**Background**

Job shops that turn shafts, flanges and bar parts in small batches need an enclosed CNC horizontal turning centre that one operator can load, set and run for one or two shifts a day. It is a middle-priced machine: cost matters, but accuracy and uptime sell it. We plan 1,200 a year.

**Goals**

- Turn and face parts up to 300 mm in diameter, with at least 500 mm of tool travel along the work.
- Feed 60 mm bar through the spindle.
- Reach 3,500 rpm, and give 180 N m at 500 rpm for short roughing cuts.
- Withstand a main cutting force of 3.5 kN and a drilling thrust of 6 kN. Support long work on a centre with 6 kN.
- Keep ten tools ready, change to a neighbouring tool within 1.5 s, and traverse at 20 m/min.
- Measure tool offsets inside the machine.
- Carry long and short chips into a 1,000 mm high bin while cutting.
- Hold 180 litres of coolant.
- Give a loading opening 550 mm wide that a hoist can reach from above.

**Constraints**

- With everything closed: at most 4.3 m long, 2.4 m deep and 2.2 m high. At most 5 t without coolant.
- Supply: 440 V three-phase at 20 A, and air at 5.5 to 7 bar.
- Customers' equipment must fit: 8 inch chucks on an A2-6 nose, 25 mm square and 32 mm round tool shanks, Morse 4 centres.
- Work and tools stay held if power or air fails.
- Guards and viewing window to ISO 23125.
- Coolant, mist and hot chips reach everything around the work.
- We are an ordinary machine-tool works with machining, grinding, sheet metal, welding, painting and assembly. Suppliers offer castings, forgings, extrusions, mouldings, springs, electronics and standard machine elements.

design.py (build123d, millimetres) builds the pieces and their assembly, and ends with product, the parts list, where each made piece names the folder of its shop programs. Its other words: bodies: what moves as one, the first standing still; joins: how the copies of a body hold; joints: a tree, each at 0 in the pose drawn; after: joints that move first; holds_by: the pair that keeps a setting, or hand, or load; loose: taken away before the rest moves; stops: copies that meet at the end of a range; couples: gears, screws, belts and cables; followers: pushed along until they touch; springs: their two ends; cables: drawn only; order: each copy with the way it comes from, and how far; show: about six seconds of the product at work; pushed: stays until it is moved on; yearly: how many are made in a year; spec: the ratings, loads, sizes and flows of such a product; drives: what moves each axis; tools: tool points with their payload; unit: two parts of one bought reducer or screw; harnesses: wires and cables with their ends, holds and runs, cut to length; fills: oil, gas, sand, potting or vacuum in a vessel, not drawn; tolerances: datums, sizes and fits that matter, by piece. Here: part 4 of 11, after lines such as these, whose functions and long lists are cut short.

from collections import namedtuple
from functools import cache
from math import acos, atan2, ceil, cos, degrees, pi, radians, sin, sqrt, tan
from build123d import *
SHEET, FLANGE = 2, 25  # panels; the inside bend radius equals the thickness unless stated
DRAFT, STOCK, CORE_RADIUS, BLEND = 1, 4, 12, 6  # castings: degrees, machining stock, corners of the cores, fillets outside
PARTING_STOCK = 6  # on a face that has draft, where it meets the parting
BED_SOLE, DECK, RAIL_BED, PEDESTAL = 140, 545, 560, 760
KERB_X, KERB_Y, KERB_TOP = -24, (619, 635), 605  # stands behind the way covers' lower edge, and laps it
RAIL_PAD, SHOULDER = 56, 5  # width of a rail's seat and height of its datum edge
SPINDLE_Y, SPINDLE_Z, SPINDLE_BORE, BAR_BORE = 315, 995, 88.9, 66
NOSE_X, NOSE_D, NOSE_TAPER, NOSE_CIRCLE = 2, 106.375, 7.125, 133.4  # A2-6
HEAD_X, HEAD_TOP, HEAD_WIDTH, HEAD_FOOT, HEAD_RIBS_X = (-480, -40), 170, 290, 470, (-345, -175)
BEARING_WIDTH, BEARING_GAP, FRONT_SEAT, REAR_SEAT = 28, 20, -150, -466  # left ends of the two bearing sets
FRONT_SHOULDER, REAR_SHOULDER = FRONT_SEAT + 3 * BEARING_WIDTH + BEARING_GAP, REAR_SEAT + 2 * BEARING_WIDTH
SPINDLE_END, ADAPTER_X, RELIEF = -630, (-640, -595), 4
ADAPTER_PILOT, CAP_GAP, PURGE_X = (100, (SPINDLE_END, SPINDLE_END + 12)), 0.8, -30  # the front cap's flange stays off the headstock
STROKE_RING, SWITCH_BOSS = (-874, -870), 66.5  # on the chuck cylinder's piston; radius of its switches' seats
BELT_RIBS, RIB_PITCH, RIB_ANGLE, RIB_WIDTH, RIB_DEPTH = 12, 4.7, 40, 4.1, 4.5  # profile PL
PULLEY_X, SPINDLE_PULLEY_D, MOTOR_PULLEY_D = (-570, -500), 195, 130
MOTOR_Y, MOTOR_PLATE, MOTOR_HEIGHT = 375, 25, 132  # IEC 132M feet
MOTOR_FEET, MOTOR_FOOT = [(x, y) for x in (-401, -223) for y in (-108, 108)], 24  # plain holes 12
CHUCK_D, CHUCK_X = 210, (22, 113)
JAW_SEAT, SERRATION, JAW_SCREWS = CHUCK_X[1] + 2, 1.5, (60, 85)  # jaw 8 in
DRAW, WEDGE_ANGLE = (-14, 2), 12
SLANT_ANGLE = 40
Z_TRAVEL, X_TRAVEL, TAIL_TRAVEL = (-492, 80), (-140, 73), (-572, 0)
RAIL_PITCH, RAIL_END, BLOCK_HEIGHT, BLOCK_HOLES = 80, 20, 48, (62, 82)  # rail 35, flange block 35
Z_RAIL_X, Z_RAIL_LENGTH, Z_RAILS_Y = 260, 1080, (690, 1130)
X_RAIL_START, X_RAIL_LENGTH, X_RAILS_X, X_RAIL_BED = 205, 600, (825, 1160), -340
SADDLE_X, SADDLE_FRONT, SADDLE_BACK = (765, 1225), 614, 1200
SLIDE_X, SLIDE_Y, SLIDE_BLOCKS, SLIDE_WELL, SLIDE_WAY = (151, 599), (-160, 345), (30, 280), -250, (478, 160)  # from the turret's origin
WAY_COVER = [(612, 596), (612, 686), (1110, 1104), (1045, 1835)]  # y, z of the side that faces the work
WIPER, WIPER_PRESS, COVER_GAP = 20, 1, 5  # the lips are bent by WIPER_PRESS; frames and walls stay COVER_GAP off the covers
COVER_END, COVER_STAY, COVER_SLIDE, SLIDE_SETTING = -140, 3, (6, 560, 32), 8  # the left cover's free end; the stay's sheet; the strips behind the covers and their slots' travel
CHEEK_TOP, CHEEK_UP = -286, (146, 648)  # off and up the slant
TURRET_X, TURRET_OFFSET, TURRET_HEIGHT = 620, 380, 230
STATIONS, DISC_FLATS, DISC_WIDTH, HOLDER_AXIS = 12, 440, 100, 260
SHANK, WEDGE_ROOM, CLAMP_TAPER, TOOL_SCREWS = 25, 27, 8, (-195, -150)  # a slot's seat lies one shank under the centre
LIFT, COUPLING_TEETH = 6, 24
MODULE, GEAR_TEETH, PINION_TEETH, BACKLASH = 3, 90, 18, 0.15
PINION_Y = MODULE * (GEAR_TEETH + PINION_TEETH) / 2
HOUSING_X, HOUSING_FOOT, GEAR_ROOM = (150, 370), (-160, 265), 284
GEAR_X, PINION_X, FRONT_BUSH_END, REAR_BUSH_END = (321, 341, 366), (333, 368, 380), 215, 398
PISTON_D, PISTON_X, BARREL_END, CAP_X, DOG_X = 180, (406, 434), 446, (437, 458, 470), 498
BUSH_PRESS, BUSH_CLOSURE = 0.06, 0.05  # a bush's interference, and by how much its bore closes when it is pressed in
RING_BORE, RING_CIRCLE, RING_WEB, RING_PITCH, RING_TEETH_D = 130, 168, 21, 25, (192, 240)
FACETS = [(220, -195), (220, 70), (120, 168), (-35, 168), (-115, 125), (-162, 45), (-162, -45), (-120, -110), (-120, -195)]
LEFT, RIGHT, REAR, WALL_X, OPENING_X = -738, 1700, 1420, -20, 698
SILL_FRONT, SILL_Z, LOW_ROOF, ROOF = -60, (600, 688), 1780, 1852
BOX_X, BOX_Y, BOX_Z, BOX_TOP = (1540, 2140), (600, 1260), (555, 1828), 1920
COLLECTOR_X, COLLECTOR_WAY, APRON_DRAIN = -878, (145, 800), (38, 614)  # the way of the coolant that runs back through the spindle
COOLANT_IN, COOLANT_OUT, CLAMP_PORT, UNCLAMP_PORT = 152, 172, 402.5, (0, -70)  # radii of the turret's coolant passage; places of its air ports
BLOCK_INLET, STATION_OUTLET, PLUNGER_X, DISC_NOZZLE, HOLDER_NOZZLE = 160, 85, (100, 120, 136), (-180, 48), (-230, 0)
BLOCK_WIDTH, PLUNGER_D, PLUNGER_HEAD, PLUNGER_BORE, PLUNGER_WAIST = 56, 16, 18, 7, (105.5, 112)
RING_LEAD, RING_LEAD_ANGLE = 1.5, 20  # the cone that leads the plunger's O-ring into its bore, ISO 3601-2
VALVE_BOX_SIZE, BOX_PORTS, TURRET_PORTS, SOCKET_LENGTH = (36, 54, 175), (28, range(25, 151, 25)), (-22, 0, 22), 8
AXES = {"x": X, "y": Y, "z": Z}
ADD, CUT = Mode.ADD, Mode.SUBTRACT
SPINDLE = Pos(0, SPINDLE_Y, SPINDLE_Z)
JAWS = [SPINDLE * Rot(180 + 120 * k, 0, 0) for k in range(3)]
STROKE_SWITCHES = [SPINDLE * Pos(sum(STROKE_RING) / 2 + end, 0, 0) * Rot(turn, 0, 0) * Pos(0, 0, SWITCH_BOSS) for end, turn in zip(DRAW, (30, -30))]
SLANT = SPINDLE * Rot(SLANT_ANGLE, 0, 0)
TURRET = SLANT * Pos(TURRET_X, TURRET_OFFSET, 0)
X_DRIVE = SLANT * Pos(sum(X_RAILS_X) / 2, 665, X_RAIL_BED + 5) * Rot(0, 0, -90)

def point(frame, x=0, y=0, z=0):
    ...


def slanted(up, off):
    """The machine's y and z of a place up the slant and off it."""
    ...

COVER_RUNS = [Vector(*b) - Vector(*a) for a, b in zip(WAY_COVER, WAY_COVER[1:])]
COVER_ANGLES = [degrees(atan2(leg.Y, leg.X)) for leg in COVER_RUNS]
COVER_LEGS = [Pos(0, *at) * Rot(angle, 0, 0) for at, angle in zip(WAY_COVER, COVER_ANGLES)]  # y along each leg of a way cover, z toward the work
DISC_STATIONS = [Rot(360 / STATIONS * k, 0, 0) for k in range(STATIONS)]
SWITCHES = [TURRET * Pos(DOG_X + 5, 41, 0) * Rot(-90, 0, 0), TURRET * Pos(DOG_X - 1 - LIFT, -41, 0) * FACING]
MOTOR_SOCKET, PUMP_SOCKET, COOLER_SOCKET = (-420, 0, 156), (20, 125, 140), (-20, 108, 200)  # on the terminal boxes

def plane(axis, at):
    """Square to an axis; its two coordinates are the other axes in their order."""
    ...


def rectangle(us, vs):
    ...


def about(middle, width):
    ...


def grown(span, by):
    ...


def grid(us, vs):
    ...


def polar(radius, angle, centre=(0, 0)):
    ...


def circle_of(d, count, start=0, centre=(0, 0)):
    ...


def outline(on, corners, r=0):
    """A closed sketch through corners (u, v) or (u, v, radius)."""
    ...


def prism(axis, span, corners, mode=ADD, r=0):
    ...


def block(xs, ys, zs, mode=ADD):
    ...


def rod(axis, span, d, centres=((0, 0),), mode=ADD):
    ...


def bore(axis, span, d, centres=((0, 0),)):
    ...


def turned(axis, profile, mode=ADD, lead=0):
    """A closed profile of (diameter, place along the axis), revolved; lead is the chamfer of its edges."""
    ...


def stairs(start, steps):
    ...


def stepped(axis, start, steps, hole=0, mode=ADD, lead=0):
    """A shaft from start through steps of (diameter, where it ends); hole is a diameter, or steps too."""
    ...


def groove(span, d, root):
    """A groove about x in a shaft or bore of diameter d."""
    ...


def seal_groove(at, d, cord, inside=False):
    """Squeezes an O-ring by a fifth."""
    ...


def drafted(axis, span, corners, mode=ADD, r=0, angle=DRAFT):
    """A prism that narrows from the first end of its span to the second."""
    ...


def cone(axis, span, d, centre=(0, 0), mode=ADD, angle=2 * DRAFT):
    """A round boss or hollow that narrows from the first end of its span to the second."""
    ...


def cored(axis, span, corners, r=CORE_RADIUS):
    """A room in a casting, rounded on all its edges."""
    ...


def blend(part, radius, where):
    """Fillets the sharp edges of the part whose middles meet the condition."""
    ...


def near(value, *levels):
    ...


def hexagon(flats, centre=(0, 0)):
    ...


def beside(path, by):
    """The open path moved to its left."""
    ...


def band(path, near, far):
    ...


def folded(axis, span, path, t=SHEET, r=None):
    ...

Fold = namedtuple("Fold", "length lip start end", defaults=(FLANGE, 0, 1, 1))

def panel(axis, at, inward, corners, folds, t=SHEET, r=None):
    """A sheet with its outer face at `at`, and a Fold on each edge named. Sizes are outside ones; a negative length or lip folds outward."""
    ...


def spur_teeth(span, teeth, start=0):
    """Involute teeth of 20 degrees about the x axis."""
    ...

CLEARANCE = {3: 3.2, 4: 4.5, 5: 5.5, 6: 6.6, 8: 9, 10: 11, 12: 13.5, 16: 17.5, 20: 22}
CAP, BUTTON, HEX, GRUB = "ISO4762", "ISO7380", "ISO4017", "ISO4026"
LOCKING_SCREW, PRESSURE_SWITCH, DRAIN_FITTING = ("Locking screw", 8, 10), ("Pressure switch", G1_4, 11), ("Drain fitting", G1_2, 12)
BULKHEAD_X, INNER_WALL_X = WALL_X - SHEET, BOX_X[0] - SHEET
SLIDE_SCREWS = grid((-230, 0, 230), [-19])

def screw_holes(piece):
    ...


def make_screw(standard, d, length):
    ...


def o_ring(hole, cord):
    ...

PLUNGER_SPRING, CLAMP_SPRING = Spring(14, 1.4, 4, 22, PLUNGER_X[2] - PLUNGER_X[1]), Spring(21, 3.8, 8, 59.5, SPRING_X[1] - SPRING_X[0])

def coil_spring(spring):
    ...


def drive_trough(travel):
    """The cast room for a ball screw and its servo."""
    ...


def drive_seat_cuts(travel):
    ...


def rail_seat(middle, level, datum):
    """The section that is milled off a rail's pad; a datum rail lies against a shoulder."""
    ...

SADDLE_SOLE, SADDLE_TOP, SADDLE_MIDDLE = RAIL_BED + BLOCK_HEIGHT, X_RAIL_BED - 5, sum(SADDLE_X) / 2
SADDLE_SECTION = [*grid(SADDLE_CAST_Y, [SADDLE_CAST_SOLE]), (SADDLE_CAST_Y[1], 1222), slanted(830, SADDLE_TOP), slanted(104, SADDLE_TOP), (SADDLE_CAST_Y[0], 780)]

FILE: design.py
SADDLE_WINDOW, SADDLE_DOOR = [(770, 680), (1036, 680), (1036, 1040), (770, 810)], rectangle(about(SADDLE_MIDDLE, 130), (700, 1040))
SADDLE_NOTCHES = [((SADDLE_X[0] - 30, SADDLE_X[0] + 108), (1068, SADDLE_BACK + 30)), ((SADDLE_X[1] - 113, SADDLE_X[1] + 30), (1068, SADDLE_BACK + 30))]
NOTCH_Z = (SADDLE_SOLE + 26, SADDLE_SOLE + 140)
SADDLE_DATUM = (Z_RAILS_Y[0] + 50, Z_RAILS_Y[0] + 70)
SADDLE_FACES = [
    ("-z", (grown(SADDLE_X, 10), (SADDLE_FRONT - 20, SADDLE_BACK + 20), (SADDLE_SOLE - 20, SADDLE_SOLE - SHOULDER))),
    ("-z", (grown(SADDLE_X, 10), (SADDLE_FRONT - 20, SADDLE_DATUM[0]), (SADDLE_SOLE - 20, SADDLE_SOLE))),
    ("-z", (grown(SADDLE_X, 10), (SADDLE_DATUM[1], SADDLE_BACK + 20), (SADDLE_SOLE - 20, SADDLE_SOLE))),
    ("-z", (grown(X_RAILS_X, -50), grown(SADDLE_DATUM, 20), (SADDLE_SOLE - 20, SADDLE_SOLE))),
    ("-y", (grown(SADDLE_X, 10), (SADDLE_FRONT - 20, SADDLE_FRONT), (SADDLE_SOLE - 20, 820))),
    ("+y", (grown(SADDLE_X, 10), (SADDLE_BACK, SADDLE_BACK + 20), (SADDLE_SOLE - 20, 1260))),
]
X_SEAT_SPAN, X_SEATS = (X_RAIL_START - 30, X_RAIL_START + X_RAIL_LENGTH + 30), [rail_seat(x, X_RAIL_BED, x == X_RAILS_X[0]) for x in X_RAILS_X]


@cache
def saddle_body():
    """The wedge, parted across its middle."""
    with BuildPart() as body:
        for end in SADDLE_X:
            drafted("x", (SADDLE_MIDDLE, end), SADDLE_SECTION, r=10)
    return body.part


@cache
def saddle_casting():
    floor, middle, nose = SADDLE_SOLE + 29, sum(X_RAILS_X) / 2, 220
    with BuildPart(mode=Mode.PRIVATE) as pads:
        for x in X_RAILS_X:
            drafted("z", (SADDLE_TOP - 8, X_RAIL_BED + STOCK + SHOULDER * (x == X_RAILS_X[0])), rectangle(about(x, RAIL_PAD), grown(X_SEAT_SPAN, -27)), r=5, angle=3)
    with BuildPart() as casting:
        add(saddle_body())
        add(SLANT * pads.part)
        add(X_DRIVE * drive_trough(X_TRAVEL), mode=CUT)
        # three cored rooms, open to the back and through the sides; the middle one rises into the nose, ahead of the screw's trough
        for span in ((SADDLE_X[0] + 18, middle - 114), (middle + 114, SADDLE_X[1] - 18)):
            cored("x", span, [(634, floor), (1182, floor), (1182, 1200), slanted(790, SADDLE_TOP - 26), slanted(112, SADDLE_TOP - 26)], 8)
        cored("x", about(middle, 192), [(634, floor), (1182, floor), slanted(770, -432), slanted(nose, -432), slanted(nose, SADDLE_TOP - 26), slanted(112, SADDLE_TOP - 26)], 8)
        prism("y", (1150, SADDLE_BACK + 20), SADDLE_DOOR, CUT, 40)
        prism("x", SADDLE_X, SADDLE_WINDOW, CUT, 40)
        for xs, ys in SADDLE_NOTCHES:
            prism("y", ys, rectangle(grown(xs, -STOCK), grown(NOTCH_Z, -STOCK - 2)), CUT, 12)
    return casting.part


def make_saddle():
    with BuildPart(mode=Mode.PRIVATE) as seats:
        for section in X_SEATS:
            prism("y", X_SEAT_SPAN, section)
    with BuildPart() as part:
        add(saddle_casting())
        for _, box in SADDLE_FACES:
            block(*box, CUT)
        for xs, ys in SADDLE_NOTCHES:
            prism("y", ys, rectangle(xs, NOTCH_Z), CUT, 10)
        add([SLANT * seats.part, X_DRIVE * drive_seat_cuts(X_TRAVEL)], mode=CUT)
        screw_holes("Saddle")
    return part.part


SLIDE_SOLE, SLIDE_DATUM = X_RAIL_BED + BLOCK_HEIGHT, (X_RAILS_X[0] - TURRET_X + 50, X_RAILS_X[0] - TURRET_X + 62)
SLIDE_PARTING = -TURRET_HEIGHT + STOCK
SLIDE_FACES = [
    ("+z", (grown(SLIDE_X, 20), grown(SLIDE_Y, 20), (-TURRET_HEIGHT, 20 - TURRET_HEIGHT))),
    ("-z", (grown(SLIDE_X, 20), grown(SLIDE_Y, 20), (SLIDE_SOLE - 20, SLIDE_SOLE - SHOULDER))),
    ("-z", ((SLIDE_X[0] - 20, SLIDE_DATUM[0]), grown(SLIDE_Y, 20), (SLIDE_SOLE - 20, SLIDE_SOLE))),
    ("-z", ((SLIDE_DATUM[1], SLIDE_X[1] + 20), grown(SLIDE_Y, 20), (SLIDE_SOLE - 20, SLIDE_SOLE))),
    *[("-z", (grown(SLIDE_DATUM, 20), ys, (SLIDE_SOLE - 20, SLIDE_SOLE))) for ys in ((SLIDE_Y[0] - 20, SLIDE_BLOCKS[0] - 40), grown(SLIDE_BLOCKS, -40))],
    *[(side + "x", (xs, grown(SLIDE_Y, 20), (SLIDE_SOLE - 20, 20 - TURRET_HEIGHT))) for side, xs in (("-", (SLIDE_X[0] - 20, SLIDE_X[0])), ("+", (SLIDE_X[1], SLIDE_X[1] + 20)))],
    ("-y", (grown(SLIDE_X, 20), (SLIDE_Y[0] - 20, SLIDE_Y[0]), (SLIDE_SOLE - 20, 20 - TURRET_HEIGHT))),
]
WELL, WELL_SEAT = ((392, 580), (-135, 200)), rectangle(about(SLIDE_WAY[0], 140), (45, 110))


def cross_slide_casting():
    with BuildPart() as casting:
        drafted("z", (SLIDE_PARTING, SLIDE_SOLE - SHOULDER - 3), rectangle(grown(SLIDE_X, STOCK), (SLIDE_Y[0] - STOCK, SLIDE_Y[1])), r=6)
        for ys in ((-115, 40), (200, 300)):
            drafted("z", (SLIDE_SOLE - 10, SLIDE_SOLE + 26), rectangle((280, 450), ys), CUT, 16, 2)
        drafted("z", (SLIDE_PARTING, SLIDE_WELL + 3), rectangle(*WELL), CUT, 20, 2)
        blend(casting, BLEND, lambda p: near(p.Z, SLIDE_SOLE + 26, SLIDE_WELL + 3))
    return casting.part


def make_cross_slide():
    with BuildPart() as part:
        add(cross_slide_casting())
        for _, box in SLIDE_FACES:
            block(*box, CUT)
        prism("z", (SLIDE_WELL, -TURRET_HEIGHT), WELL_SEAT, CUT, 12)
        screw_holes("Cross slide")
    return part.part


# ---------------------------------------------------------------- way covers
COVER_SECTION = [(WAY_COVER[-1][0] + FLANGE, WAY_COVER[-1][1]), *WAY_COVER[::-1]]  # a flange stiffens the upper edge


def make_left_way_cover():
    with BuildPart() as part:
        folded("x", (COVER_END, SADDLE_X[0] - SHEET), COVER_SECTION)
    return part.part


def make_cover_stay():
    """The bulkhead's half behind the left cover: it stands on the deck astride the Z drive, and carries the cover's slides."""
    edge, top = beside(WAY_COVER, -SHEET - COVER_GAP), ROOF - SHEET
    toe, head = tuple(point(COVER_LEGS[1], 0, 45, -SHEET - COVER_GAP))[1:], edge[3][1] - 12
    corners = [(toe[0], DECK), (790, DECK), (790, 700), (1030, 700), (1030, DECK), (1200, DECK), (1200, top), (1080, top), (1080, head), (edge[3][0] + 1, head), edge[2], toe]
    with BuildPart() as part:
        panel("x", BULKHEAD_X - COVER_STAY, 1, corners, {k: Fold(40) for k in (0, 4, 6)}, COVER_STAY)
        screw_holes("Cover stay")
    return part.part


def make_cover_slide():
    """Backs a way cover against its wiper, and is set in its slots."""
    (thick, length, width), face = COVER_SLIDE, -SHEET - 0.1
    with BuildPart() as part:
        prism("x", (0, thick), rectangle(about(0, length), (face - width, face)), r=4)
        for y, z in SLIDE_SCREWS:
            prism("x", (0, thick), rectangle(about(y, CLEARANCE[5]), about(z, SLIDE_SETTING + CLEARANCE[5])), CUT, CLEARANCE[5] / 2)
    return part.part


def make_right_way_cover():
    with BuildPart() as part:
        folded("x", (SADDLE_X[1] + SHEET, BOX_X[0] - Z_TRAVEL[0] + 12), COVER_SECTION)
    return part.part


def make_saddle_cheek():
    (front, hem), over = WAY_COVER[0], KERB_TOP + 4
    with BuildPart() as part:
        prism("x", (0, SHEET), [(front, hem), (front + 4, hem), (front + 4, over), (630, over), (630, 680), (1120, 1090), COVER_SECTION[0], (995, COVER_SECTION[0][1]), *(slanted(up, CHEEK_TOP) for up in CHEEK_UP[::-1])])
        screw_holes("Saddle cheek")
    return part.part


CHEEK_WIPER = 6.5  # it shuts a gap of 6


def make_cheek_wiper():
    """Sweeps the flank of the cross slide and of its apron."""
    with BuildPart() as part:
        block((0, CHEEK_WIPER), (CHEEK_UP[0], CHEEK_UP[1] + 20), (CHEEK_TOP - 13.5, CHEEK_TOP))
    return part.part


def make_saddle_panel():
    with BuildPart() as part:
        panel("y", 1030, -1, rectangle(SADDLE_X, (1573, 1835)), {1: Fold(), 3: Fold()})
        screw_holes("Saddle panel")
    return part.part


def make_slide_wiper():
    """Sweeps the slide's hood where it passes under the saddle panel."""
    with BuildPart() as part:
        block(grown(SADDLE_X, -6), (1022, 1028), (1567.5, 1600))
        screw_holes("Slide wiper")
    return part.part

def make_saddle_nose_cover():
    face = SADDLE_FRONT - SHEET
    end = slanted(X_RAIL_START - 4, -302)
    with BuildPart() as part:
        folded("x", grown(SADDLE_X, -1), [end, (face, end[1] - (end[0] - face) * tan(radians(SLANT_ANGLE))), (face, 600)])
        screw_holes("Saddle nose cover")
    return part.part


def make_slide_apron():
    with BuildPart() as part:
        folded("x", SLIDE_X, [(-268, -299), (-160, -299), (-160, -240)])
        screw_holes("Slide apron")
    return part.part


def make_slide_hood():
    with BuildPart() as part:
        folded("y", (222, 700), [(601, -285), (601, -20), (149, -20), (149, -285)])
        prism("x", (140, 610), [(470, -290), (705, -290), (705, -40)], CUT)
        screw_holes("Slide hood")
    return part.part


def make_wiper_frame():
    with BuildPart() as part:
        prism("x", (0, 3), band(WAY_COVER, COVER_GAP, 45))
        screw_holes("Wiper frame")
    return part.part


WIPER_HALF = [(1.5, 9), (8, -WIPER_PRESS), (10, -WIPER_PRESS), (5, 9), (10, 9), (10, 18)]
WIPER_SECTION = [(WIPER / 2 + side * x, z) for side in (1, -1) for x, z in WIPER_HALF[::side]]
WIPER_MITRES = [0, *((b - a) / 2 for a, b in zip(COVER_ANGLES, COVER_ANGLES[1:])), 0]


def wiper_lip(leg):
    """A profile with two thin lips, mitred where the cover bends."""
    length, (first, last), heights = COVER_RUNS[leg].length, (tan(radians(mitre)) for mitre in WIPER_MITRES[leg:leg + 2]), (-5, 25)
    with BuildPart() as part:
        prism("y", grown((0, length), WIPER), WIPER_SECTION)
        prism("x", grown((0, WIPER), 1), [(z * first, z) for z in heights] + [(length - z * last, z) for z in heights[::-1]], Mode.INTERSECT)
    return part.part


def make_lower_wiper():
    return wiper_lip(0)


def make_slope_wiper():
    return wiper_lip(1)


def make_upper_wiper():
    return wiper_lip(2)


def make_cover_guide():
    """Carries the free end of the right way cover."""
    with BuildPart() as part:
        panel("x", BOX_X[1] - SHEET, -1, rectangle((680, 810), (600, 735)), {3: Fold(420, start=1, end=70)})
        screw_holes("Cover guide")
    return part.part


# ---------------------------------------------------------------- headstock and spindle
HEAD_SOLE, PLATE_X = PEDESTAL - SPINDLE_Z, (-470, -80)
HEAD_FACES = [
    ("-z", (grown(HEAD_X, 20), about(0, HEAD_FOOT + 40), (HEAD_SOLE - 20, HEAD_SOLE))),
    ("+z", ((HEAD_X[0] - 20, PLATE_X[1]), (-HEAD_WIDTH, 420), (HEAD_TOP, HEAD_TOP + 20))),  # its edge guides the motor plate
    ("-x", ((HEAD_X[0] - 20, HEAD_X[0]), about(0, HEAD_WIDTH), about(0, HEAD_WIDTH))),
    ("+x", ((HEAD_X[1], HEAD_X[1] + 20), about(0, HEAD_WIDTH), about(0, HEAD_WIDTH))),
]
HEAD_BORES = [(170, -390), (172, FRONT_SEAT), (180, HEAD_X[1])]
HEAD_LEADS = [(HEAD_BORES[0][0] + 0.5, (HEAD_X[0], HEAD_X[0] + 2)), (HEAD_BORES[2][0] + 0.5, (HEAD_X[1], HEAD_X[1] - 2))]  # start the outer rings square
HEAD_ROOM = (grown(HEAD_X, -30), about(0, HEAD_WIDTH - 44))


@cache
def headstock_body(sole=HEAD_SOLE - STOCK):
    """Parted upright through the spindle's axis, with the sole against the core; two ribs at the back carry the motor."""
    ends, foot, top = grown(HEAD_X, -3), HEAD_SOLE + 43, HEAD_TOP + 11
    half = [(HEAD_FOOT / 2, sole), (HEAD_FOOT / 2, foot, 5), (HEAD_WIDTH / 2, foot + 3, 15), (HEAD_WIDTH / 2, top + 10)]
    with BuildPart(mode=Mode.PRIVATE) as rib:
        drafted("y", (130, 400), rectangle(about(0, 28), (-70, top - 3)))
        prism("x", about(0, 40), [(120, -80), (410, -80), (410, HEAD_TOP - 18), (120, -68)], CUT)
    with BuildPart() as body:
        for side in (-1, 1):
            drafted("y", (0, side * HEAD_FOOT / 2), rectangle(ends, (HEAD_SOLE - 50, top)), r=12)
        prism("x", HEAD_X, half + [(-p[0], *p[1:]) for p in half[::-1]], Mode.INTERSECT)
        turned("x", [(0, HEAD_X[0] - 7), (256, HEAD_X[0] - 3), (256, HEAD_X[1] + 3), (0, HEAD_X[1] + 7)])
        add([Pos(x, 0, 0) * rib.part for x in HEAD_RIBS_X])
    return body.part


@cache
def headstock_casting():
    xs, ys = HEAD_ROOM
    with BuildPart(mode=Mode.PRIVATE) as bosses:
        for span in ((HEAD_X[0] + 15, REAR_SHOULDER + 12), (FRONT_SEAT - 15, HEAD_X[1] - 15)):
            rod("x", span, 232)
            prism("x", span, rectangle(grown(ys, 10), about(0, 110)))
    with BuildPart() as casting:
        add(headstock_body())
        cored("x", xs, rectangle(ys, (HEAD_SOLE - 40, HEAD_TOP - 28)))
        add(bosses.part)
        bore("x", grown(HEAD_X, 10), HEAD_BORES[0][0] - 2 * STOCK)
    return casting.part


def make_headstock():
    with BuildPart() as part:
        add(headstock_casting())
        for _, box in HEAD_FACES:
            block(*box, CUT)
        stepped("x", HEAD_X[0], HEAD_BORES, mode=CUT)
        for d, span in HEAD_LEADS:
            bore("x", span, d)
        screw_holes("Headstock")
    return part.part


def nose_taper(height, play=0):
    return [(NOSE_D + play, NOSE_X), (NOSE_D + play - 2 * height * tan(radians(NOSE_TAPER)), NOSE_X + height)]


def key_shape(xs, width, zs, mode=ADD):
    prism("z", zs, rectangle(xs, about(0, width)), mode, width / 2)


KEY_X, SPINDLE_KEY, MOTOR_KEY = grown(PULLEY_X, -10), (16, (49, 59)), (10, (14, 22))  # width, and from where to where it stands off the axis


FRONT_JOURNAL, REAR_JOURNAL, NOSE_HEIGHT = (120, (FRONT_SEAT + 2, FRONT_SHOULDER)), (110, (PULLEY_X[0] + 2, REAR_SHOULDER)), 14


def make_spindle():
    """A2-6 nose; threads M105, M110 and M120 x 2, each with its relief; a ground pilot for the cylinder adapter."""
    outside = [(ADAPTER_PILOT[0] - 0.01, ADAPTER_PILOT[1][1]), (105, ADAPTER_X[1] - RELIEF), (102, ADAPTER_X[1]), (110, PULLEY_X[0] - 2), (107, PULLEY_X[0] + 2), (REAR_JOURNAL[0], REAR_SHOULDER), (117, FRONT_SEAT - 24),
               (120, FRONT_SEAT - 2), (117, FRONT_SEAT + 2), (FRONT_JOURNAL[0], FRONT_SHOULDER), (138, NOSE_X - 30), (165, NOSE_X)]
    with BuildPart() as part:
        turned("x", [*stairs(SPINDLE_END, outside), *nose_taper(NOSE_HEIGHT), (SPINDLE_BORE, NOSE_X + NOSE_HEIGHT), (SPINDLE_BORE, SPINDLE_END)], lead=0.7)
        key_shape(KEY_X, *SPINDLE_KEY, CUT)
        screw_holes("Spindle")
    return part.part


INNER_SPACER, OUTER_SPACER = (137, 120.04), (179.94, 163)


def bearing_spacer(outside, hole):
    """The two are ground as a pair to set the preload."""
    with BuildPart() as part:
        stepped("x", 0, [(outside, BEARING_GAP)], hole, lead=0.5)
    return part.part


def make_inner_spacer():
    return bearing_spacer(*INNER_SPACER)


def make_outer_spacer():
    return bearing_spacer(*OUTER_SPACER)


def make_drive_button():
    """A2-6; it slips into the hardened nose, and its screw holds it."""
    with BuildPart() as part:
        turned("x", [(0, -8), (18, -8), (19, -7), (19, 5), (17, 6), (0, 6)])
        screw_holes("Drive button")
    return part.part


def bearing_ring(hole, outside, width, inner):
    split = hole + (outside - hole) / 3 + (0 if inner else 0.06)
    rib = about(width / 2, width / 3 + (0.06 if inner else 0))
    race = [(split, 0), (split, rib[0]), (split - width / 6, rib[0]), (split - width / 6, rib[1]), (split, rib[1]), (split, width)]
    with BuildPart() as part:
        turned("z", race + [(hole if inner else outside, width), (hole if inner else outside, 0)])
    return part.part


def make_front_bearing_inner():
    return bearing_ring(120, 180, BEARING_WIDTH, True)


def make_front_bearing_outer():
    return bearing_ring(120, 180, BEARING_WIDTH, False)


def make_rear_bearing_inner():
    return bearing_ring(110, 170, BEARING_WIDTH, True)


def make_rear_bearing_outer():
    return bearing_ring(110, 170, BEARING_WIDTH, False)


def make_spindle_front_cap():
    """Clamps the outer rings; its bore and groove make a labyrinth with the spindle's flange, which air keeps clear."""
    with BuildPart() as part:
        turned("x", [(166, FRONT_SHOULDER), (179.95, FRONT_SHOULDER), (179.95, HEAD_X[1] + CAP_GAP), (250, HEAD_X[1] + CAP_GAP), (250, -5), (244, -2), (166, -2)], lead=0.5)
        groove((-12, -6), 166, 176)
        screw_holes("Spindle front cap")
    return part.part


def make_spindle_rear_cap():
    with BuildPart() as part:
        stepped("x", HEAD_X[0] - 10, [(250, HEAD_X[0]), (169.95, HEAD_X[0] + 10)], 127, lead=1)
        screw_holes("Spindle rear cap")
    return part.part


def slotted_nut(thread, outside, width, face=None):
    with BuildPart() as part:
        stepped("x", -width, [(outside, -2), (face or thread + 17, 0)], thread)
        for y, z in circle_of(outside, 4):
            block((-width, 0), about(y, 10), about(z, 10), CUT)
    return part.part


def precision_nut(thread, outside, width, face=None):
    """Three set screws in its rim press threaded brass pins on the shaft's thread, and lock it."""
    with BuildPart(mode=Mode.PRIVATE) as socket:
        rod("z", (outside / 2 - 1, outside / 2), 8, [(-width / 2, 0)])
        prism("z", (outside / 2 - 4, outside / 2), hexagon(4, (-width / 2, 0)))
    with BuildPart() as part:
        add(slotted_nut(thread, outside, width, face))
        add([Rot(15 + 120 * k, 0, 0) * socket.part for k in range(3)], mode=CUT)
    return part.part


def make_front_locknut():
    return precision_nut(120, 155, 20)


def make_rear_locknut():
    return precision_nut(110, 145, 19)


def make_locking_screw():
    """Its brass tip takes the shape of the spindle's thread."""
    return make_screw(GRUB, *LOCKING_SCREW[1:])


def make_spindle_spacer():
    """The pulley clamps the encoder ring against its shoulder."""
    with BuildPart() as part:
        stepped("x", PULLEY_X[1] + 0.5, [(119.98, PULLEY_X[1] + 8), (126, REAR_SEAT)], 110.04, lead=0.5)
    return part.part


def make_encoder_ring():
    with BuildPart() as part:
        stepped("x", PULLEY_X[1], [(144, PULLEY_X[1] + 8)], 120, lead=0.5)
    return part.part


def make_encoder_head():
    with BuildPart() as part:
        block((PULLEY_X[1] + 1, HEAD_X[0] - 10), about(0, 52), (-92, -72.5))
        block((PULLEY_X[1] + 3, HEAD_X[0] - 10), about(0, 12), (-112, -92))  # leads its cable past the pulley's rim
        screw_holes("Encoder head")
    return part.part


RIBS_X = [sum(PULLEY_X) / 2 + RIB_PITCH * (k - (BELT_RIBS - 1) / 2) for k in range(BELT_RIBS)]


def rib_corners(radius, depth):
    """The vees of profile PL under a rim, as (radius, x)."""
    root = RIB_WIDTH / 2 - depth * tan(radians(RIB_ANGLE / 2))
    return [corner for x in RIBS_X for corner in ((radius, x - RIB_WIDTH / 2), (radius - depth, x - root), (radius - depth, x + root), (radius, x + RIB_WIDTH / 2))]


def keyway(span, key):
    width, (_, top) = key
    block(span, about(0, width), (0, top + 0.3), CUT)


def belt_pulley(d, hole, key):
    stepped("x", PULLEY_X[0], [(d + 8, PULLEY_X[0] + 5), (d, PULLEY_X[1] - 5), (d + 8, PULLEY_X[1])], hole, lead=1)
    vees = [(2 * r, x) for r, x in rib_corners(d / 2, RIB_DEPTH)]
    turned("x", [(d + 2, vees[0][1]), *vees, (d + 2, vees[-1][1])], CUT)
    keyway(PULLEY_X, key)


def make_spindle_pulley():
    with BuildPart() as part:
        belt_pulley(SPINDLE_PULLEY_D, 110.02, SPINDLE_KEY)
    return part.part


def make_motor_pulley():
    with BuildPart() as part:
        belt_pulley(MOTOR_PULLEY_D, 38.02, MOTOR_KEY)
        screw_holes("Motor pulley")
    return part.part


def parallel_key(xs, width, zs):
    with BuildPart() as part:
        key_shape(xs, width, zs)
    return part.part


def make_spindle_key():
    return parallel_key(KEY_X, *SPINDLE_KEY)


def make_motor_key():
    return parallel_key(KEY_X, *MOTOR_KEY)


def wrap(axis, span, far, near_d, far_d, mode=ADD):
    """What a belt encloses round a wheel at the origin and one at `far`."""
    way, spread = degrees(atan2(far[1], far[0])), degrees(acos((near_d - far_d) / 2 / Vector(*far).length))
    with BuildSketch(plane(axis, span[0])) as sketch:
        with BuildLine():
            ThreePointArc(*[polar(near_d / 2, way + a) for a in (spread, 180, -spread)])
            ThreePointArc(*[polar(far_d / 2, way + a, far) for a in (spread, 0, -spread)])
            for a in (spread, -spread):
                Line(polar(near_d / 2, way + a), polar(far_d / 2, way + a, far))
        make_face()
    extrude(sketch.sketch, span[1] - span[0], dir=AXES[axis], mode=mode)


def make_spindle_belt():
    motor, radius = (MOTOR_Y, HEAD_TOP + MOTOR_PLATE + MOTOR_HEIGHT), SPINDLE_PULLEY_D / 2
    way, spread = degrees(atan2(motor[1], motor[0])), degrees(acos((SPINDLE_PULLEY_D - MOTOR_PULLEY_D) / 2 / Vector(*motor).length))
    ribs = rib_corners(radius, 3.5)
    with BuildPart() as part:
        with BuildLine(Plane.YZ) as path:
            large = ThreePointArc(*[polar(radius, way + a) for a in (spread, 180, -spread)])
            small = [polar(MOTOR_PULLEY_D / 2, way + a, motor) for a in (-spread, 0, spread)]
            Line(large @ 1, small[0])
            ThreePointArc(*small)
            Line(small[2], large @ 0)
        section = outline(Plane.YX, [(radius + 4, ribs[0][1]), *ribs, (radius + 4, ribs[-1][1])])
        sweep(section.rotate(Axis.X, way + spread), path.line)
    return part.part


PLATE_OUTLINE, PLATE_WINDOW = rectangle(PLATE_X, (-140, MOTOR_Y + 140)), rectangle((-390, -160), (-70, 130))
PLATE_SLOTS = [rectangle(about(x, 18), about(y, 48)) for x, y in grid((-440, -110), about(0, 180))]


def make_motor_plate():
    """Slides on its slots; the jack screw bears on the back of its window."""
    top = HEAD_TOP + MOTOR_PLATE
    with BuildPart() as part:
        prism("z", (HEAD_TOP, top), PLATE_OUTLINE, r=20)
        prism("z", (HEAD_TOP, top), PLATE_WINDOW, CUT, 40)
        for slot in PLATE_SLOTS:
            prism("z", (HEAD_TOP, top), slot, CUT, 9)
        screw_holes("Motor plate")
    return part.part


def make_jack_block():
    with BuildPart() as part:
        block(about(0, 70), (0, 30), (0, MOTOR_PLATE))
        screw_holes("Jack block")
    return part.part


def make_spindle_motor_case():
    with BuildPart() as part:
        stepped("x", -490, [(150, -475), (235, -150), (255, -60)])
        fins = [polar(r, a + da) for a in range(0, 360, 15) for r, da in ((115, -2), (129, -1), (129, 1), (115, 2))]
        prism("x", (-450, -160), fins)
        block((-425, -200), about(0, 256), (-MOTOR_HEIGHT, MOTOR_FOOT - MOTOR_HEIGHT))
        prism("z", (110, 185), rectangle((-420, -290), about(0, 130)), r=12)
        stepped("x", -440, [(120.1, -200)], mode=CUT)
        bore("x", (-490, -440), 38.1)
        bore("z", (-MOTOR_HEIGHT, MOTOR_FOOT - MOTOR_HEIGHT), 12, MOTOR_FEET)
        rod("x", (MOTOR_SOCKET[0] - SOCKET_LENGTH, MOTOR_SOCKET[0]), 40, [MOTOR_SOCKET[1:]])  # M40
    return part.part


def make_spindle_motor_shaft():
    with BuildPart() as part:
        stepped("x", PULLEY_X[0], [(38, -439.95), (120, -200.05)])
        key_shape(KEY_X, *MOTOR_KEY, CUT)
    return part.part


ADAPTER_THREAD = (ADAPTER_X[1] - 2, ADAPTER_PILOT[1][1] + RELIEF - 1)


def make_cylinder_adapter():
    """The spindle's pilot centres it and its thread draws it against the spindle's end; its rim centres the chuck cylinder."""
    back, (front, relief) = ADAPTER_X[0], ADAPTER_THREAD
    with BuildPart() as part:
        stepped("x", back - 4, [(200, back + 20), (135, front)], [(190.03, back), (90, SPINDLE_END), (ADAPTER_PILOT[0], relief - RELIEF), (106, relief), (105, front)], lead=0.5)
        screw_holes("Cylinder adapter")
    return part.part


def make_chuck_cylinder_body():
    with BuildPart() as part:
        stepped("x", -850, [(110, -815), (120, -800), (110, -760), (190, -640)])
        stepped("x", -850, [(85.1, -715 + DRAW[0] - 1), (140.1, -690 + DRAW[1] + 1), (85.1, -640)], mode=CUT)
        screw_holes("Chuck cylinder body")
    return part.part


def make_chuck_cylinder_piston():
    """The oil presses on the ring between 140 and 85: 9720 mm2, 38.9 kN at 40 bar before friction. The bore only passes the bar."""
    with BuildPart() as part:
        stepped("x", STROKE_RING[0], [(100, STROKE_RING[1]), (85, -715), (140, -690), (85, -640)])
        stepped("x", STROKE_RING[0], [(BAR_BORE, -670), (75, -640)], mode=CUT)
    return part.part


def make_rotary_union():
    """Its rear chamber, walled off from the oil, collects the coolant from the bore. Two switches see the piston's ring at either end of the stroke, where the jaws grip nothing."""
    with BuildPart() as part:
        stepped("x", -905, [(120, -850), (140, -764)])
        block((-835, -775), about(0, 50), (-110, -60))
        rod("z", (60, 85), 24, [(-825, 0), (-785, 0)])
        rod("z", (-76, -50), 34, [(COLLECTOR_X, 0)])
        bore("z", (-76, -45), 18, [(COLLECTOR_X, 0)])
        with Locations(*[SPINDLE.inverse() * at * Pos(0, 0, -8) for at in STROKE_SWITCHES]):
            Cylinder(11, 16)
            Cylinder(6, 16, mode=CUT)
        stepped("x", -905, [(70, -895), (110.1, -859), (86, -853), (110.1, -815.05), (120.1, -799.95), (110.1, -764)], mode=CUT)
        screw_holes("Rotary union")
    return part.part


def make_union_stay():
    with BuildPart() as part:
        folded("y", about(0, 50), [(LEFT, -150), (LEFT, -110), (-820, -110)])
        screw_holes("Union stay")
    return part.part


def make_drawtube():
    with BuildPart() as part:
        stepped("x", -670, [(75, -640), (72, -640 + RELIEF), (76, 18 - RELIEF), (72, 18), (75, 40)], BAR_BORE, lead=0.7)
    return part.part


def make_chuck_plate():
    """A2-6 chuck side; power chuck 8 in plate."""
    with BuildPart() as part:
        turned("x", [*nose_taper(16), (92, NOSE_X + 16), (92, CHUCK_X[0] + 5), (169.98, CHUCK_X[0] + 5), (169.98, NOSE_X)], lead=0.7)
        screw_holes("Chuck plate")
    return part.part


def jaw_guide(radii, play, mode):
    """The T section on which a master jaw slides along y."""
    block((88 - play, JAW_SEAT + 0.45), radii, about(0, 30 + 2 * play), mode)
    block(grown((93, 103), play), radii, about(0, 42 + 2 * play), mode)


def wedge_hook(xs, play, mode):
    """The inclined T by which the wedge draws a jaw inward."""
    low = lambda x: 46 - (x - 41) * tan(radians(WEDGE_ANGLE))
    prism("z", about(0, 26 + 2 * play), [(xs[0], low(xs[0]) - play), (xs[1], low(xs[1]) - play), (xs[1], low(xs[1]) + 7 + play), (xs[0], low(xs[0]) + 7 + play)], mode)
    prism("z", about(0, 14 + 2 * play), [(xs[0], low(xs[0]) + 1), (xs[1], low(xs[1]) + 1), (xs[1], 64), (xs[0], 64)], mode)


def make_chuck_body():
    with BuildPart(mode=Mode.PRIVATE) as way:
        jaw_guide((30, 110), 0.04, ADD)
        block((58, 90), (30, 90), about(0, 31))
    with BuildPart() as part:
        turned("x", [(170, CHUCK_X[0]), (CHUCK_D, CHUCK_X[0]), (CHUCK_D, CHUCK_X[1] - 3), (CHUCK_D - 6, CHUCK_X[1]), (BAR_BORE, CHUCK_X[1]), (BAR_BORE, 86 + DRAW[1]), (116.06, 86 + DRAW[1]), (116.06, CHUCK_X[0] + 5), (170, CHUCK_X[0] + 5)])
        add([SPINDLE.inverse() * jaw * way.part for jaw in JAWS], mode=CUT)
        bore("x", (CHUCK_X[1] - 16, CHUCK_X[1]), 12, circle_of(150, 3))
        screw_holes("Chuck body")
    return part.part


def make_chuck_wedge():
    with BuildPart(mode=Mode.PRIVATE) as slot:
        wedge_hook((42, 90), 0.04, ADD)
    with BuildPart() as part:
        stepped("x", 18, [(86, CHUCK_X[0] + 5 - DRAW[0]), (116, 86)])
        stepped("x", 18, [(75, 40), (BAR_BORE, 86)], mode=CUT)
        add([SPINDLE.inverse() * jaw * slot.part for jaw in JAWS], mode=CUT)
    return part.part


SERRATION_DEPTH, JAW_TEETH = SERRATION * cos(radians(30)), (26, 53)  # a top jaw's first vee and their number
JAW_OUTLINE, JAW_SLOT = [(26, -5), (36, -16), (104, -16), (104, 16), (36, 16), (26, 5)], (14, 5)


def serration(first, count, side):
    """Vees of 60 degrees about the jaws' seat, from y = first; side is the way in which they point."""
    root, crest = JAW_SEAT + side * SERRATION_DEPTH / 2, JAW_SEAT - side * SERRATION_DEPTH / 2
    zigzag = [(root if k % 2 else crest, first + SERRATION * (k - 1) / 2) for k in range(2 * count + 1)]
    prism("z", about(0, 40), [(crest - side, zigzag[0][1]), *zigzag, (crest - side, zigzag[-1][1])], CUT)


def make_master_jaw():
    with BuildPart() as part:
        jaw_guide((42, 103), 0, ADD)
        block((60, 90), (62, 85), about(0, 30))
        wedge_hook((60, 84), 0, ADD)
        block((98, 107), (40, 105), about(0, 21), CUT)
        block((107, 120), (40, 105), about(0, 14), CUT)
        serration(JAW_TEETH[0] + 10.5 * SERRATION, 42, -1)
    return part.part


def make_jaw_nut():
    with BuildPart() as part:
        block((98.5, 107), grown(JAW_SCREWS, 11), about(0, 20.5))
        block((107, JAW_SEAT + 4), grown(JAW_SCREWS, 11), about(0, 13.96))
        screw_holes("Jaw nut")
    return part.part


def make_top_jaw():
    """Jaw 8 in, soft."""
    with BuildPart() as part:
        prism("x", (JAW_SEAT - 0.45, JAW_SEAT + 25), JAW_OUTLINE)
        block((JAW_SEAT - 1, JAW_SEAT + JAW_SLOT[1]), (20, 110), about(0, JAW_SLOT[0]), CUT)
        serration(*JAW_TEETH, 1)
        screw_holes("Top jaw")
    return part.part


# ---------------------------------------------------------------- turret
DISC_OUTLINE, DISC_BORES = circle_of(DISC_FLATS / cos(pi / STATIONS), STATIONS, 180 / STATIONS), [(60, 75), (150, DISC_WIDTH)]
TOOL_SLOT, SLOT_DEPTH = [(-DISC_FLATS / 2 - 15, -SHANK), (-118, -SHANK, 6), (-118, WEDGE_ROOM, 6), (-DISC_FLATS / 2 - 15, WEDGE_ROOM)], SHANK


def make_turret_disc():
    with BuildPart(mode=Mode.PRIVATE) as slot:
        prism("x", (0, SLOT_DEPTH), TOOL_SLOT)
    with BuildPart() as part:
        prism("x", (0, DISC_WIDTH), DISC_OUTLINE)
        stepped("x", 0, DISC_BORES, mode=CUT)
        cone("x", (DISC_WIDTH, DISC_WIDTH - 2), DISC_BORES[1][0] + 2, mode=CUT, angle=45)
        add([station * slot.part for station in DISC_STATIONS], mode=CUT)
        screw_holes("Turret disc")
    return part.part


CAP_HOLLOW = (145, -16)


def make_disc_cap():
    with BuildPart() as part:
        turned("x", [(0, -22), (186, -22), (190, -20), (190, 0), (CAP_HOLLOW[0], 0), CAP_HOLLOW, (0, CAP_HOLLOW[1])], lead=0.5)
        screw_holes("Disc cap")
    return part.part


TOOTH_X, FLANK_ANGLE = (RING_PITCH - 3, RING_PITCH + 2), 30


def tooth_gap(radius, x):
    """Half the width of a gap in the face coupling."""
    return radius * tan(pi / 2 / COUPLING_TEETH) + (x - RING_PITCH) * tan(radians(FLANK_ANGLE)) + 0.01


def make_coupling_ring():
    """Face teeth with flanks of 30 degrees; two rings engage by 4."""
    (root, tip), (inner, outer) = TOOTH_X, RING_TEETH_D
    with BuildPart(mode=Mode.PRIVATE) as gap:
        loft([outline(plane("y", r), [(x, side * tooth_gap(r, x)) for x, side in ((root, -1), (tip + 1, -1), (tip + 1, 1), (root, 1))]) for r in (inner / 2 - 4, outer / 2 + 3)])
    with BuildPart() as part:
        stepped("x", 0, [(outer, tip)], [(RING_BORE, RING_WEB), (inner, tip)], lead=0.5)
        add([Rot(360 / COUPLING_TEETH * k, 0, 0) * gap.part for k in range(COUPLING_TEETH)], mode=CUT)
        screw_holes("Coupling ring")
    return part.part


TURRET_KEY_X, TURRET_KEY, PINION_KEY_X, PINION_KEY = (323, 363), (20, (27.5, 39.5)), (348, 380), (6, (6.5, 12.5))
THRUST_X, GEAR_BORE, PINION_BORE = (PISTON_X[0] - 1, PISTON_X[1] + 1), 70.02, 20.02
TURRET_NUT, THRUST_PLAY = (40, 70, 16), 0.25  # thread, outside and width; on its shoulder it leaves the thrust bearings this much play
NUT_SEAT = THRUST_X[1] + THRUST_PLAY
NUT_THREAD = (NUT_SEAT + 3, 452)
SHAFT_STEPS = [(149.95, DISC_WIDTH - 1), (79.95, GEAR_X[0]), (70, GEAR_X[2]), (59.95, THRUST_X[0]), (49.95, NUT_SEAT), (TURRET_NUT[0] - 2.5, NUT_THREAD[0]), (TURRET_NUT[0], NUT_THREAD[1]), (19.95, DOG_X)]


def make_turret_shaft():
    """Slides and turns in two bushes; its tail carries the dog of the clamp switches."""
    with BuildPart() as part:
        stepped("x", DISC_BORES[0][1], SHAFT_STEPS, lead=1)
        key_shape(TURRET_KEY_X, *TURRET_KEY, CUT)
        screw_holes("Turret shaft")
    return part.part


def make_turret_key():
    return parallel_key(TURRET_KEY_X, *TURRET_KEY)


HOUSING_PARTING, FOOT_TOP, NOSE_BORE = HOUSING_X[1] + STOCK, -195, 246
NOSE_SEAL_D, NOSE_SEAL_X = 255, (105, 114)
HOUSING_FACES = [
    ("+x", ((HOUSING_X[1], HOUSING_X[1] + 20), (-190, 290), (-260, 190))),
    ("-z", (grown(HOUSING_X, 20), grown(HOUSING_FOOT, 20), (-TURRET_HEIGHT - 20, -TURRET_HEIGHT))),
    ("-y", (grown(HOUSING_X, 20), (-182, -162), about(0, 130))),
    ("+z", (grown(HOUSING_X, 20), (224, 290), (FOOT_TOP, FOOT_TOP + 20))),
    ("-y", (grown(HOUSING_X, 20), (-182, -124), (FOOT_TOP, FOOT_TOP + 45))),
    ("-x", ((HOUSING_X[0] - 20, HOUSING_X[0] + 4), (218, 290), (-TURRET_HEIGHT - 20, FOOT_TOP + 20))),
]
HOUSING_BORES = [(NOSE_BORE, (0, 0), (DISC_WIDTH, HOUSING_X[0])), (NOSE_SEAL_D, (0, 0), (DISC_WIDTH, NOSE_SEAL_X[1])), (92, (0, 0), (HOUSING_X[0], FRONT_BUSH_END + 5)), (92.5, (0, 0), (HOUSING_X[0], HOUSING_X[0] + 2)),
                 (GEAR_ROOM, (0, 0), (HOUSING_X[1], 328)), (72, (PINION_Y, 0), (HOUSING_X[1], 328))]


@cache
def turret_housing_body():
    """Drawn from the sand away from its nose."""
    front, foot, side, sole = HOUSING_X[0], FOOT_TOP + 7, FACETS[5][0] - PARTING_STOCK, -TURRET_HEIGHT - PARTING_STOCK
    section = [(220, foot), *FACETS[1:5], (side, 35), (side, -36), FACETS[7], (-120, foot), (HOUSING_FOOT[0], foot), *grid(HOUSING_FOOT, [sole]), (HOUSING_FOOT[1], foot)]
    with BuildPart() as body:
        drafted("x", (HOUSING_PARTING, front), section, r=7)
        turned("x", [(0, DISC_WIDTH + 4), (284, DISC_WIDTH + 4, 3), (292, front - 14, 10), (314, front), (0, front)])
    return body.part


@cache
def turret_housing_casting():
    front = HOUSING_X[0]
    room = [(196, -200), (196, 56), (108, 143), (-29, 143), (-97, 106), (-136, 38), (-136, -38), (-95, -102), (-95, -200)]
    with BuildPart() as casting:
        add(turret_housing_body())
        cored("x", (front + 28, 340), room)
        cone("x", (front + 20, FRONT_BUSH_END), 140)
        cone("x", (DISC_WIDTH, front - STOCK), NOSE_BORE - 6, mode=CUT)
        stepped("x", DISC_WIDTH, [(92 - 2 * STOCK, 320), (GEAR_ROOM - 20, HOUSING_PARTING)], mode=CUT)
    return casting.part


def make_turret_housing():
    """The grease plug's thread takes an eye bolt."""
    with BuildPart() as part:
        add(turret_housing_casting())
        for _, box in HOUSING_FACES:
            block(*box, CUT)
        for d, centre, span in HOUSING_BORES:
            bore("x", span, d, [centre])
        screw_holes("Turret housing")
    return part.part


def make_coupling_seal():
    """Its lip rides on the rim of the disc's coupling ring, clamped or lifted, and keeps chips and coolant from the teeth."""
    (front, back), rim, case = NOSE_SEAL_X, RING_TEETH_D[1], NOSE_SEAL_D + 0.1
    with BuildPart() as part:
        turned("x", [(case, front), (case, back), (rim + 4, back), (rim + 4, front + 2), (rim - 0.6, front - 2), (rim - 0.6, front - 3), (rim + 3, front - 3), (rim + 8, front)])
    return part.part

BLOCK_SECTION = [(DISC_WIDTH + 1, -152), (DISC_WIDTH + 1, -192, 4), (150, -192, 4), (162, -180, 8), (200, -180, 4), (200, -162), (140, -162, 8), (130, -152)]


def make_coolant_block():
    """Hands the coolant over to the working station of the disc."""
    with BuildPart() as part:
        prism("z", about(0, BLOCK_WIDTH), BLOCK_SECTION)
        screw_holes("Coolant block")
        cone("x", (PLUNGER_WAIST[1], PLUNGER_X[1]), PLUNGER_D + 2 * RING_LEAD * tan(radians(RING_LEAD_ANGLE)), (-COOLANT_OUT, 0), CUT, RING_LEAD_ANGLE)
    return part.part


def make_coolant_plunger():
    """Its spring presses it on the back of the disc; a set screw in its waist keeps it when the disc lifts."""
    with BuildPart() as part:
        stepped("x", PLUNGER_X[0], [(PLUNGER_HEAD - 0.2, sum(PLUNGER_WAIST) / 2), (PLUNGER_D - 0.05, PLUNGER_X[1])], PLUNGER_BORE, lead=0.5)
        groove(PLUNGER_WAIST, PLUNGER_HEAD, 13)
        seal_groove(115.5, PLUNGER_D, 1.5)
    return part.part


def make_plunger_spring():
    return coil_spring(PLUNGER_SPRING)


def make_coolant_ring():
    return o_ring(13, 1.5)


def make_coolant_seal():
    return o_ring(8, 1.5)


FRONT_SEAL_X, REAR_SEAL_X, PISTON_SEAL_X, CAP_SEAL_X, TAIL_SEAL_X = 158, 391, 423, 441.5, 462


def make_front_bush():
    with BuildPart() as part:
        stepped("x", HOUSING_X[0], [(92 + BUSH_PRESS, FRONT_BUSH_END)], 80 + BUSH_CLOSURE, lead=1)
        seal_groove(FRONT_SEAL_X, 80, 2.5, inside=True)
        groove(about(188, 4), 80, 82)  # holds grease
    return part.part


def make_front_bush_seal():
    return o_ring(79, 2.5)


def make_rear_bush():
    with BuildPart() as part:
        stepped("x", HOUSING_X[1], [(72 + BUSH_PRESS, REAR_BUSH_END)], 60 + BUSH_CLOSURE, lead=1)
        seal_groove(REAR_SEAL_X, 60, 2.5, inside=True)
    return part.part


def make_rear_bush_seal():
    return o_ring(59, 2.5)


def hub_bore(span, d):
    bore("x", span, d)
    for x, way in zip(span, (1, -1)):
        cone("x", (x, x + way), d + 1, mode=CUT, angle=45)


def make_turret_gear():
    with BuildPart() as part:
        spur_teeth(GEAR_X[1:], GEAR_TEETH)
        rod("x", GEAR_X[:2], 110)
        hub_bore(GEAR_X[::2], GEAR_BORE)
        keyway(GEAR_X[::2], TURRET_KEY)
        screw_holes("Turret gear")
    return part.part


def make_turret_pinion():
    with BuildPart() as part:
        spur_teeth(PINION_X[:2], PINION_TEETH, 180 / PINION_TEETH)
        rod("x", PINION_X[1:], 42)
        hub_bore(PINION_X[::2], PINION_BORE)
        keyway(PINION_X[::2], PINION_KEY)
        screw_holes("Turret pinion")
    return part.part


def make_pinion_key():
    return parallel_key(PINION_KEY_X, *PINION_KEY)


FLANGE_X, FLANGE_OUTLINE, BARREL_D, MOTOR_PILOT = (HOUSING_X[1], HOUSING_X[1] + 15), beside(FACETS, SHEET), 220, 80


def make_turret_cylinder():
    with BuildPart() as part:
        prism("x", FLANGE_X, FLANGE_OUTLINE, r=2 * SHEET)
        bore("x", FLANGE_X, BARREL_D - 20)
        stepped("x", FLANGE_X[0], [(BARREL_D, BARREL_END)], [(72, PISTON_X[0] - LIFT), (PISTON_D, BARREL_END)], lead=1)
        bore("x", FLANGE_X, MOTOR_PILOT, [(PINION_Y, 0)])
        screw_holes("Turret cylinder")
    return part.part


def make_turret_piston():
    """Stands still between two thrust bearings on the shaft; air and ten springs clamp, air alone lifts."""
    front, back = PISTON_X
    with BuildPart() as part:
        stepped("x", front, [(160, front + 5), (PISTON_D - 0.08, back)], [(71, front + 4), (50, back - 4), (71, back)], lead=0.5)
        groove(about(PISTON_SEAL_X, 5.6), PISTON_D, 171.6)
        seal_groove(sum(PISTON_X) / 2, 50, 2.5, inside=True)
        screw_holes("Turret piston")
    return part.part


def make_piston_bore_seal():
    return o_ring(49, 2.5)


def make_thrust_bearing():
    with BuildPart() as part:
        stepped("x", 0, [(70, 1), (68, 4), (70, 5)], 50)
    return part.part


def make_clamp_spring():
    return coil_spring(CLAMP_SPRING)


def make_piston_seal():
    return o_ring(171, 5)


def make_turret_locknut():
    return precision_nut(*TURRET_NUT, face=68)


def make_turret_cylinder_cap():
    with BuildPart() as part:
        stepped("x", CAP_X[0], [(PISTON_D - 0.1, BARREL_END), (BARREL_D, CAP_X[1]), (100, CAP_X[2])], [(78, NUT_THREAD[1] + 3), (20, CAP_X[2])], lead=1)
        seal_groove(CAP_SEAL_X, PISTON_D, 2.5)
        seal_groove(TAIL_SEAL_X, 20, 2.5, inside=True)
        screw_holes("Turret cylinder cap")
    return part.part


def make_cap_seal():
    return o_ring(175, 2.5)


def make_tail_seal():
    return o_ring(19, 2.5)


def make_switch_dog():
    with BuildPart() as part:
        stepped("x", DOG_X, [(50, DOG_X + 4)], CLEARANCE[6])
    return part.part


def make_switch_bracket():
    with BuildPart() as part:
        folded("z", about(0, 40), [(DOG_X + 22, 41), (CAP_X[2], 41), (CAP_X[2], -41), (DOG_X + 22, -41)])
        bore("x", (CAP_X[2], CAP_X[2] + SHEET), 24)
        with Locations(*[TURRET.inverse() * at for at in SWITCHES]):
            Cylinder(6.25, 4 * SHEET, mode=CUT)
        screw_holes("Switch bracket")
    return part.part


def make_clamp_switch():
    """Sensor M12, with its outer nut on z = 0."""
    with BuildPart() as part:
        stepped("z", -15, [(12, 22), (9, 30)])
        prism("z", (0, 4), hexagon(17))
    return part.part


def make_index_motor_case():
    """Planetary square 90 on a servo 80."""
    with BuildPart() as part:
        prism("x", (385, 395), rectangle(about(0, 90), about(0, 90)), r=6)
        stepped("x", 381, [(79.96, 385), (84, 465)])
        prism("x", (465, 585), circle_of(92, 8, 22.5), r=4)
        rod("z", (-62, -40), 22, [(560, 0), (525, 0)])
        stepped("x", 381, [(20.1, 400), (50.1, 440)], mode=CUT)
        screw_holes("Index motor case")
    return part.part


def make_index_motor_shaft():
    with BuildPart() as part:
        stepped("x", 345, [(20, 400.05), (50, 439.95)])
        key_shape(PINION_KEY_X, *PINION_KEY, CUT)
    return part.part
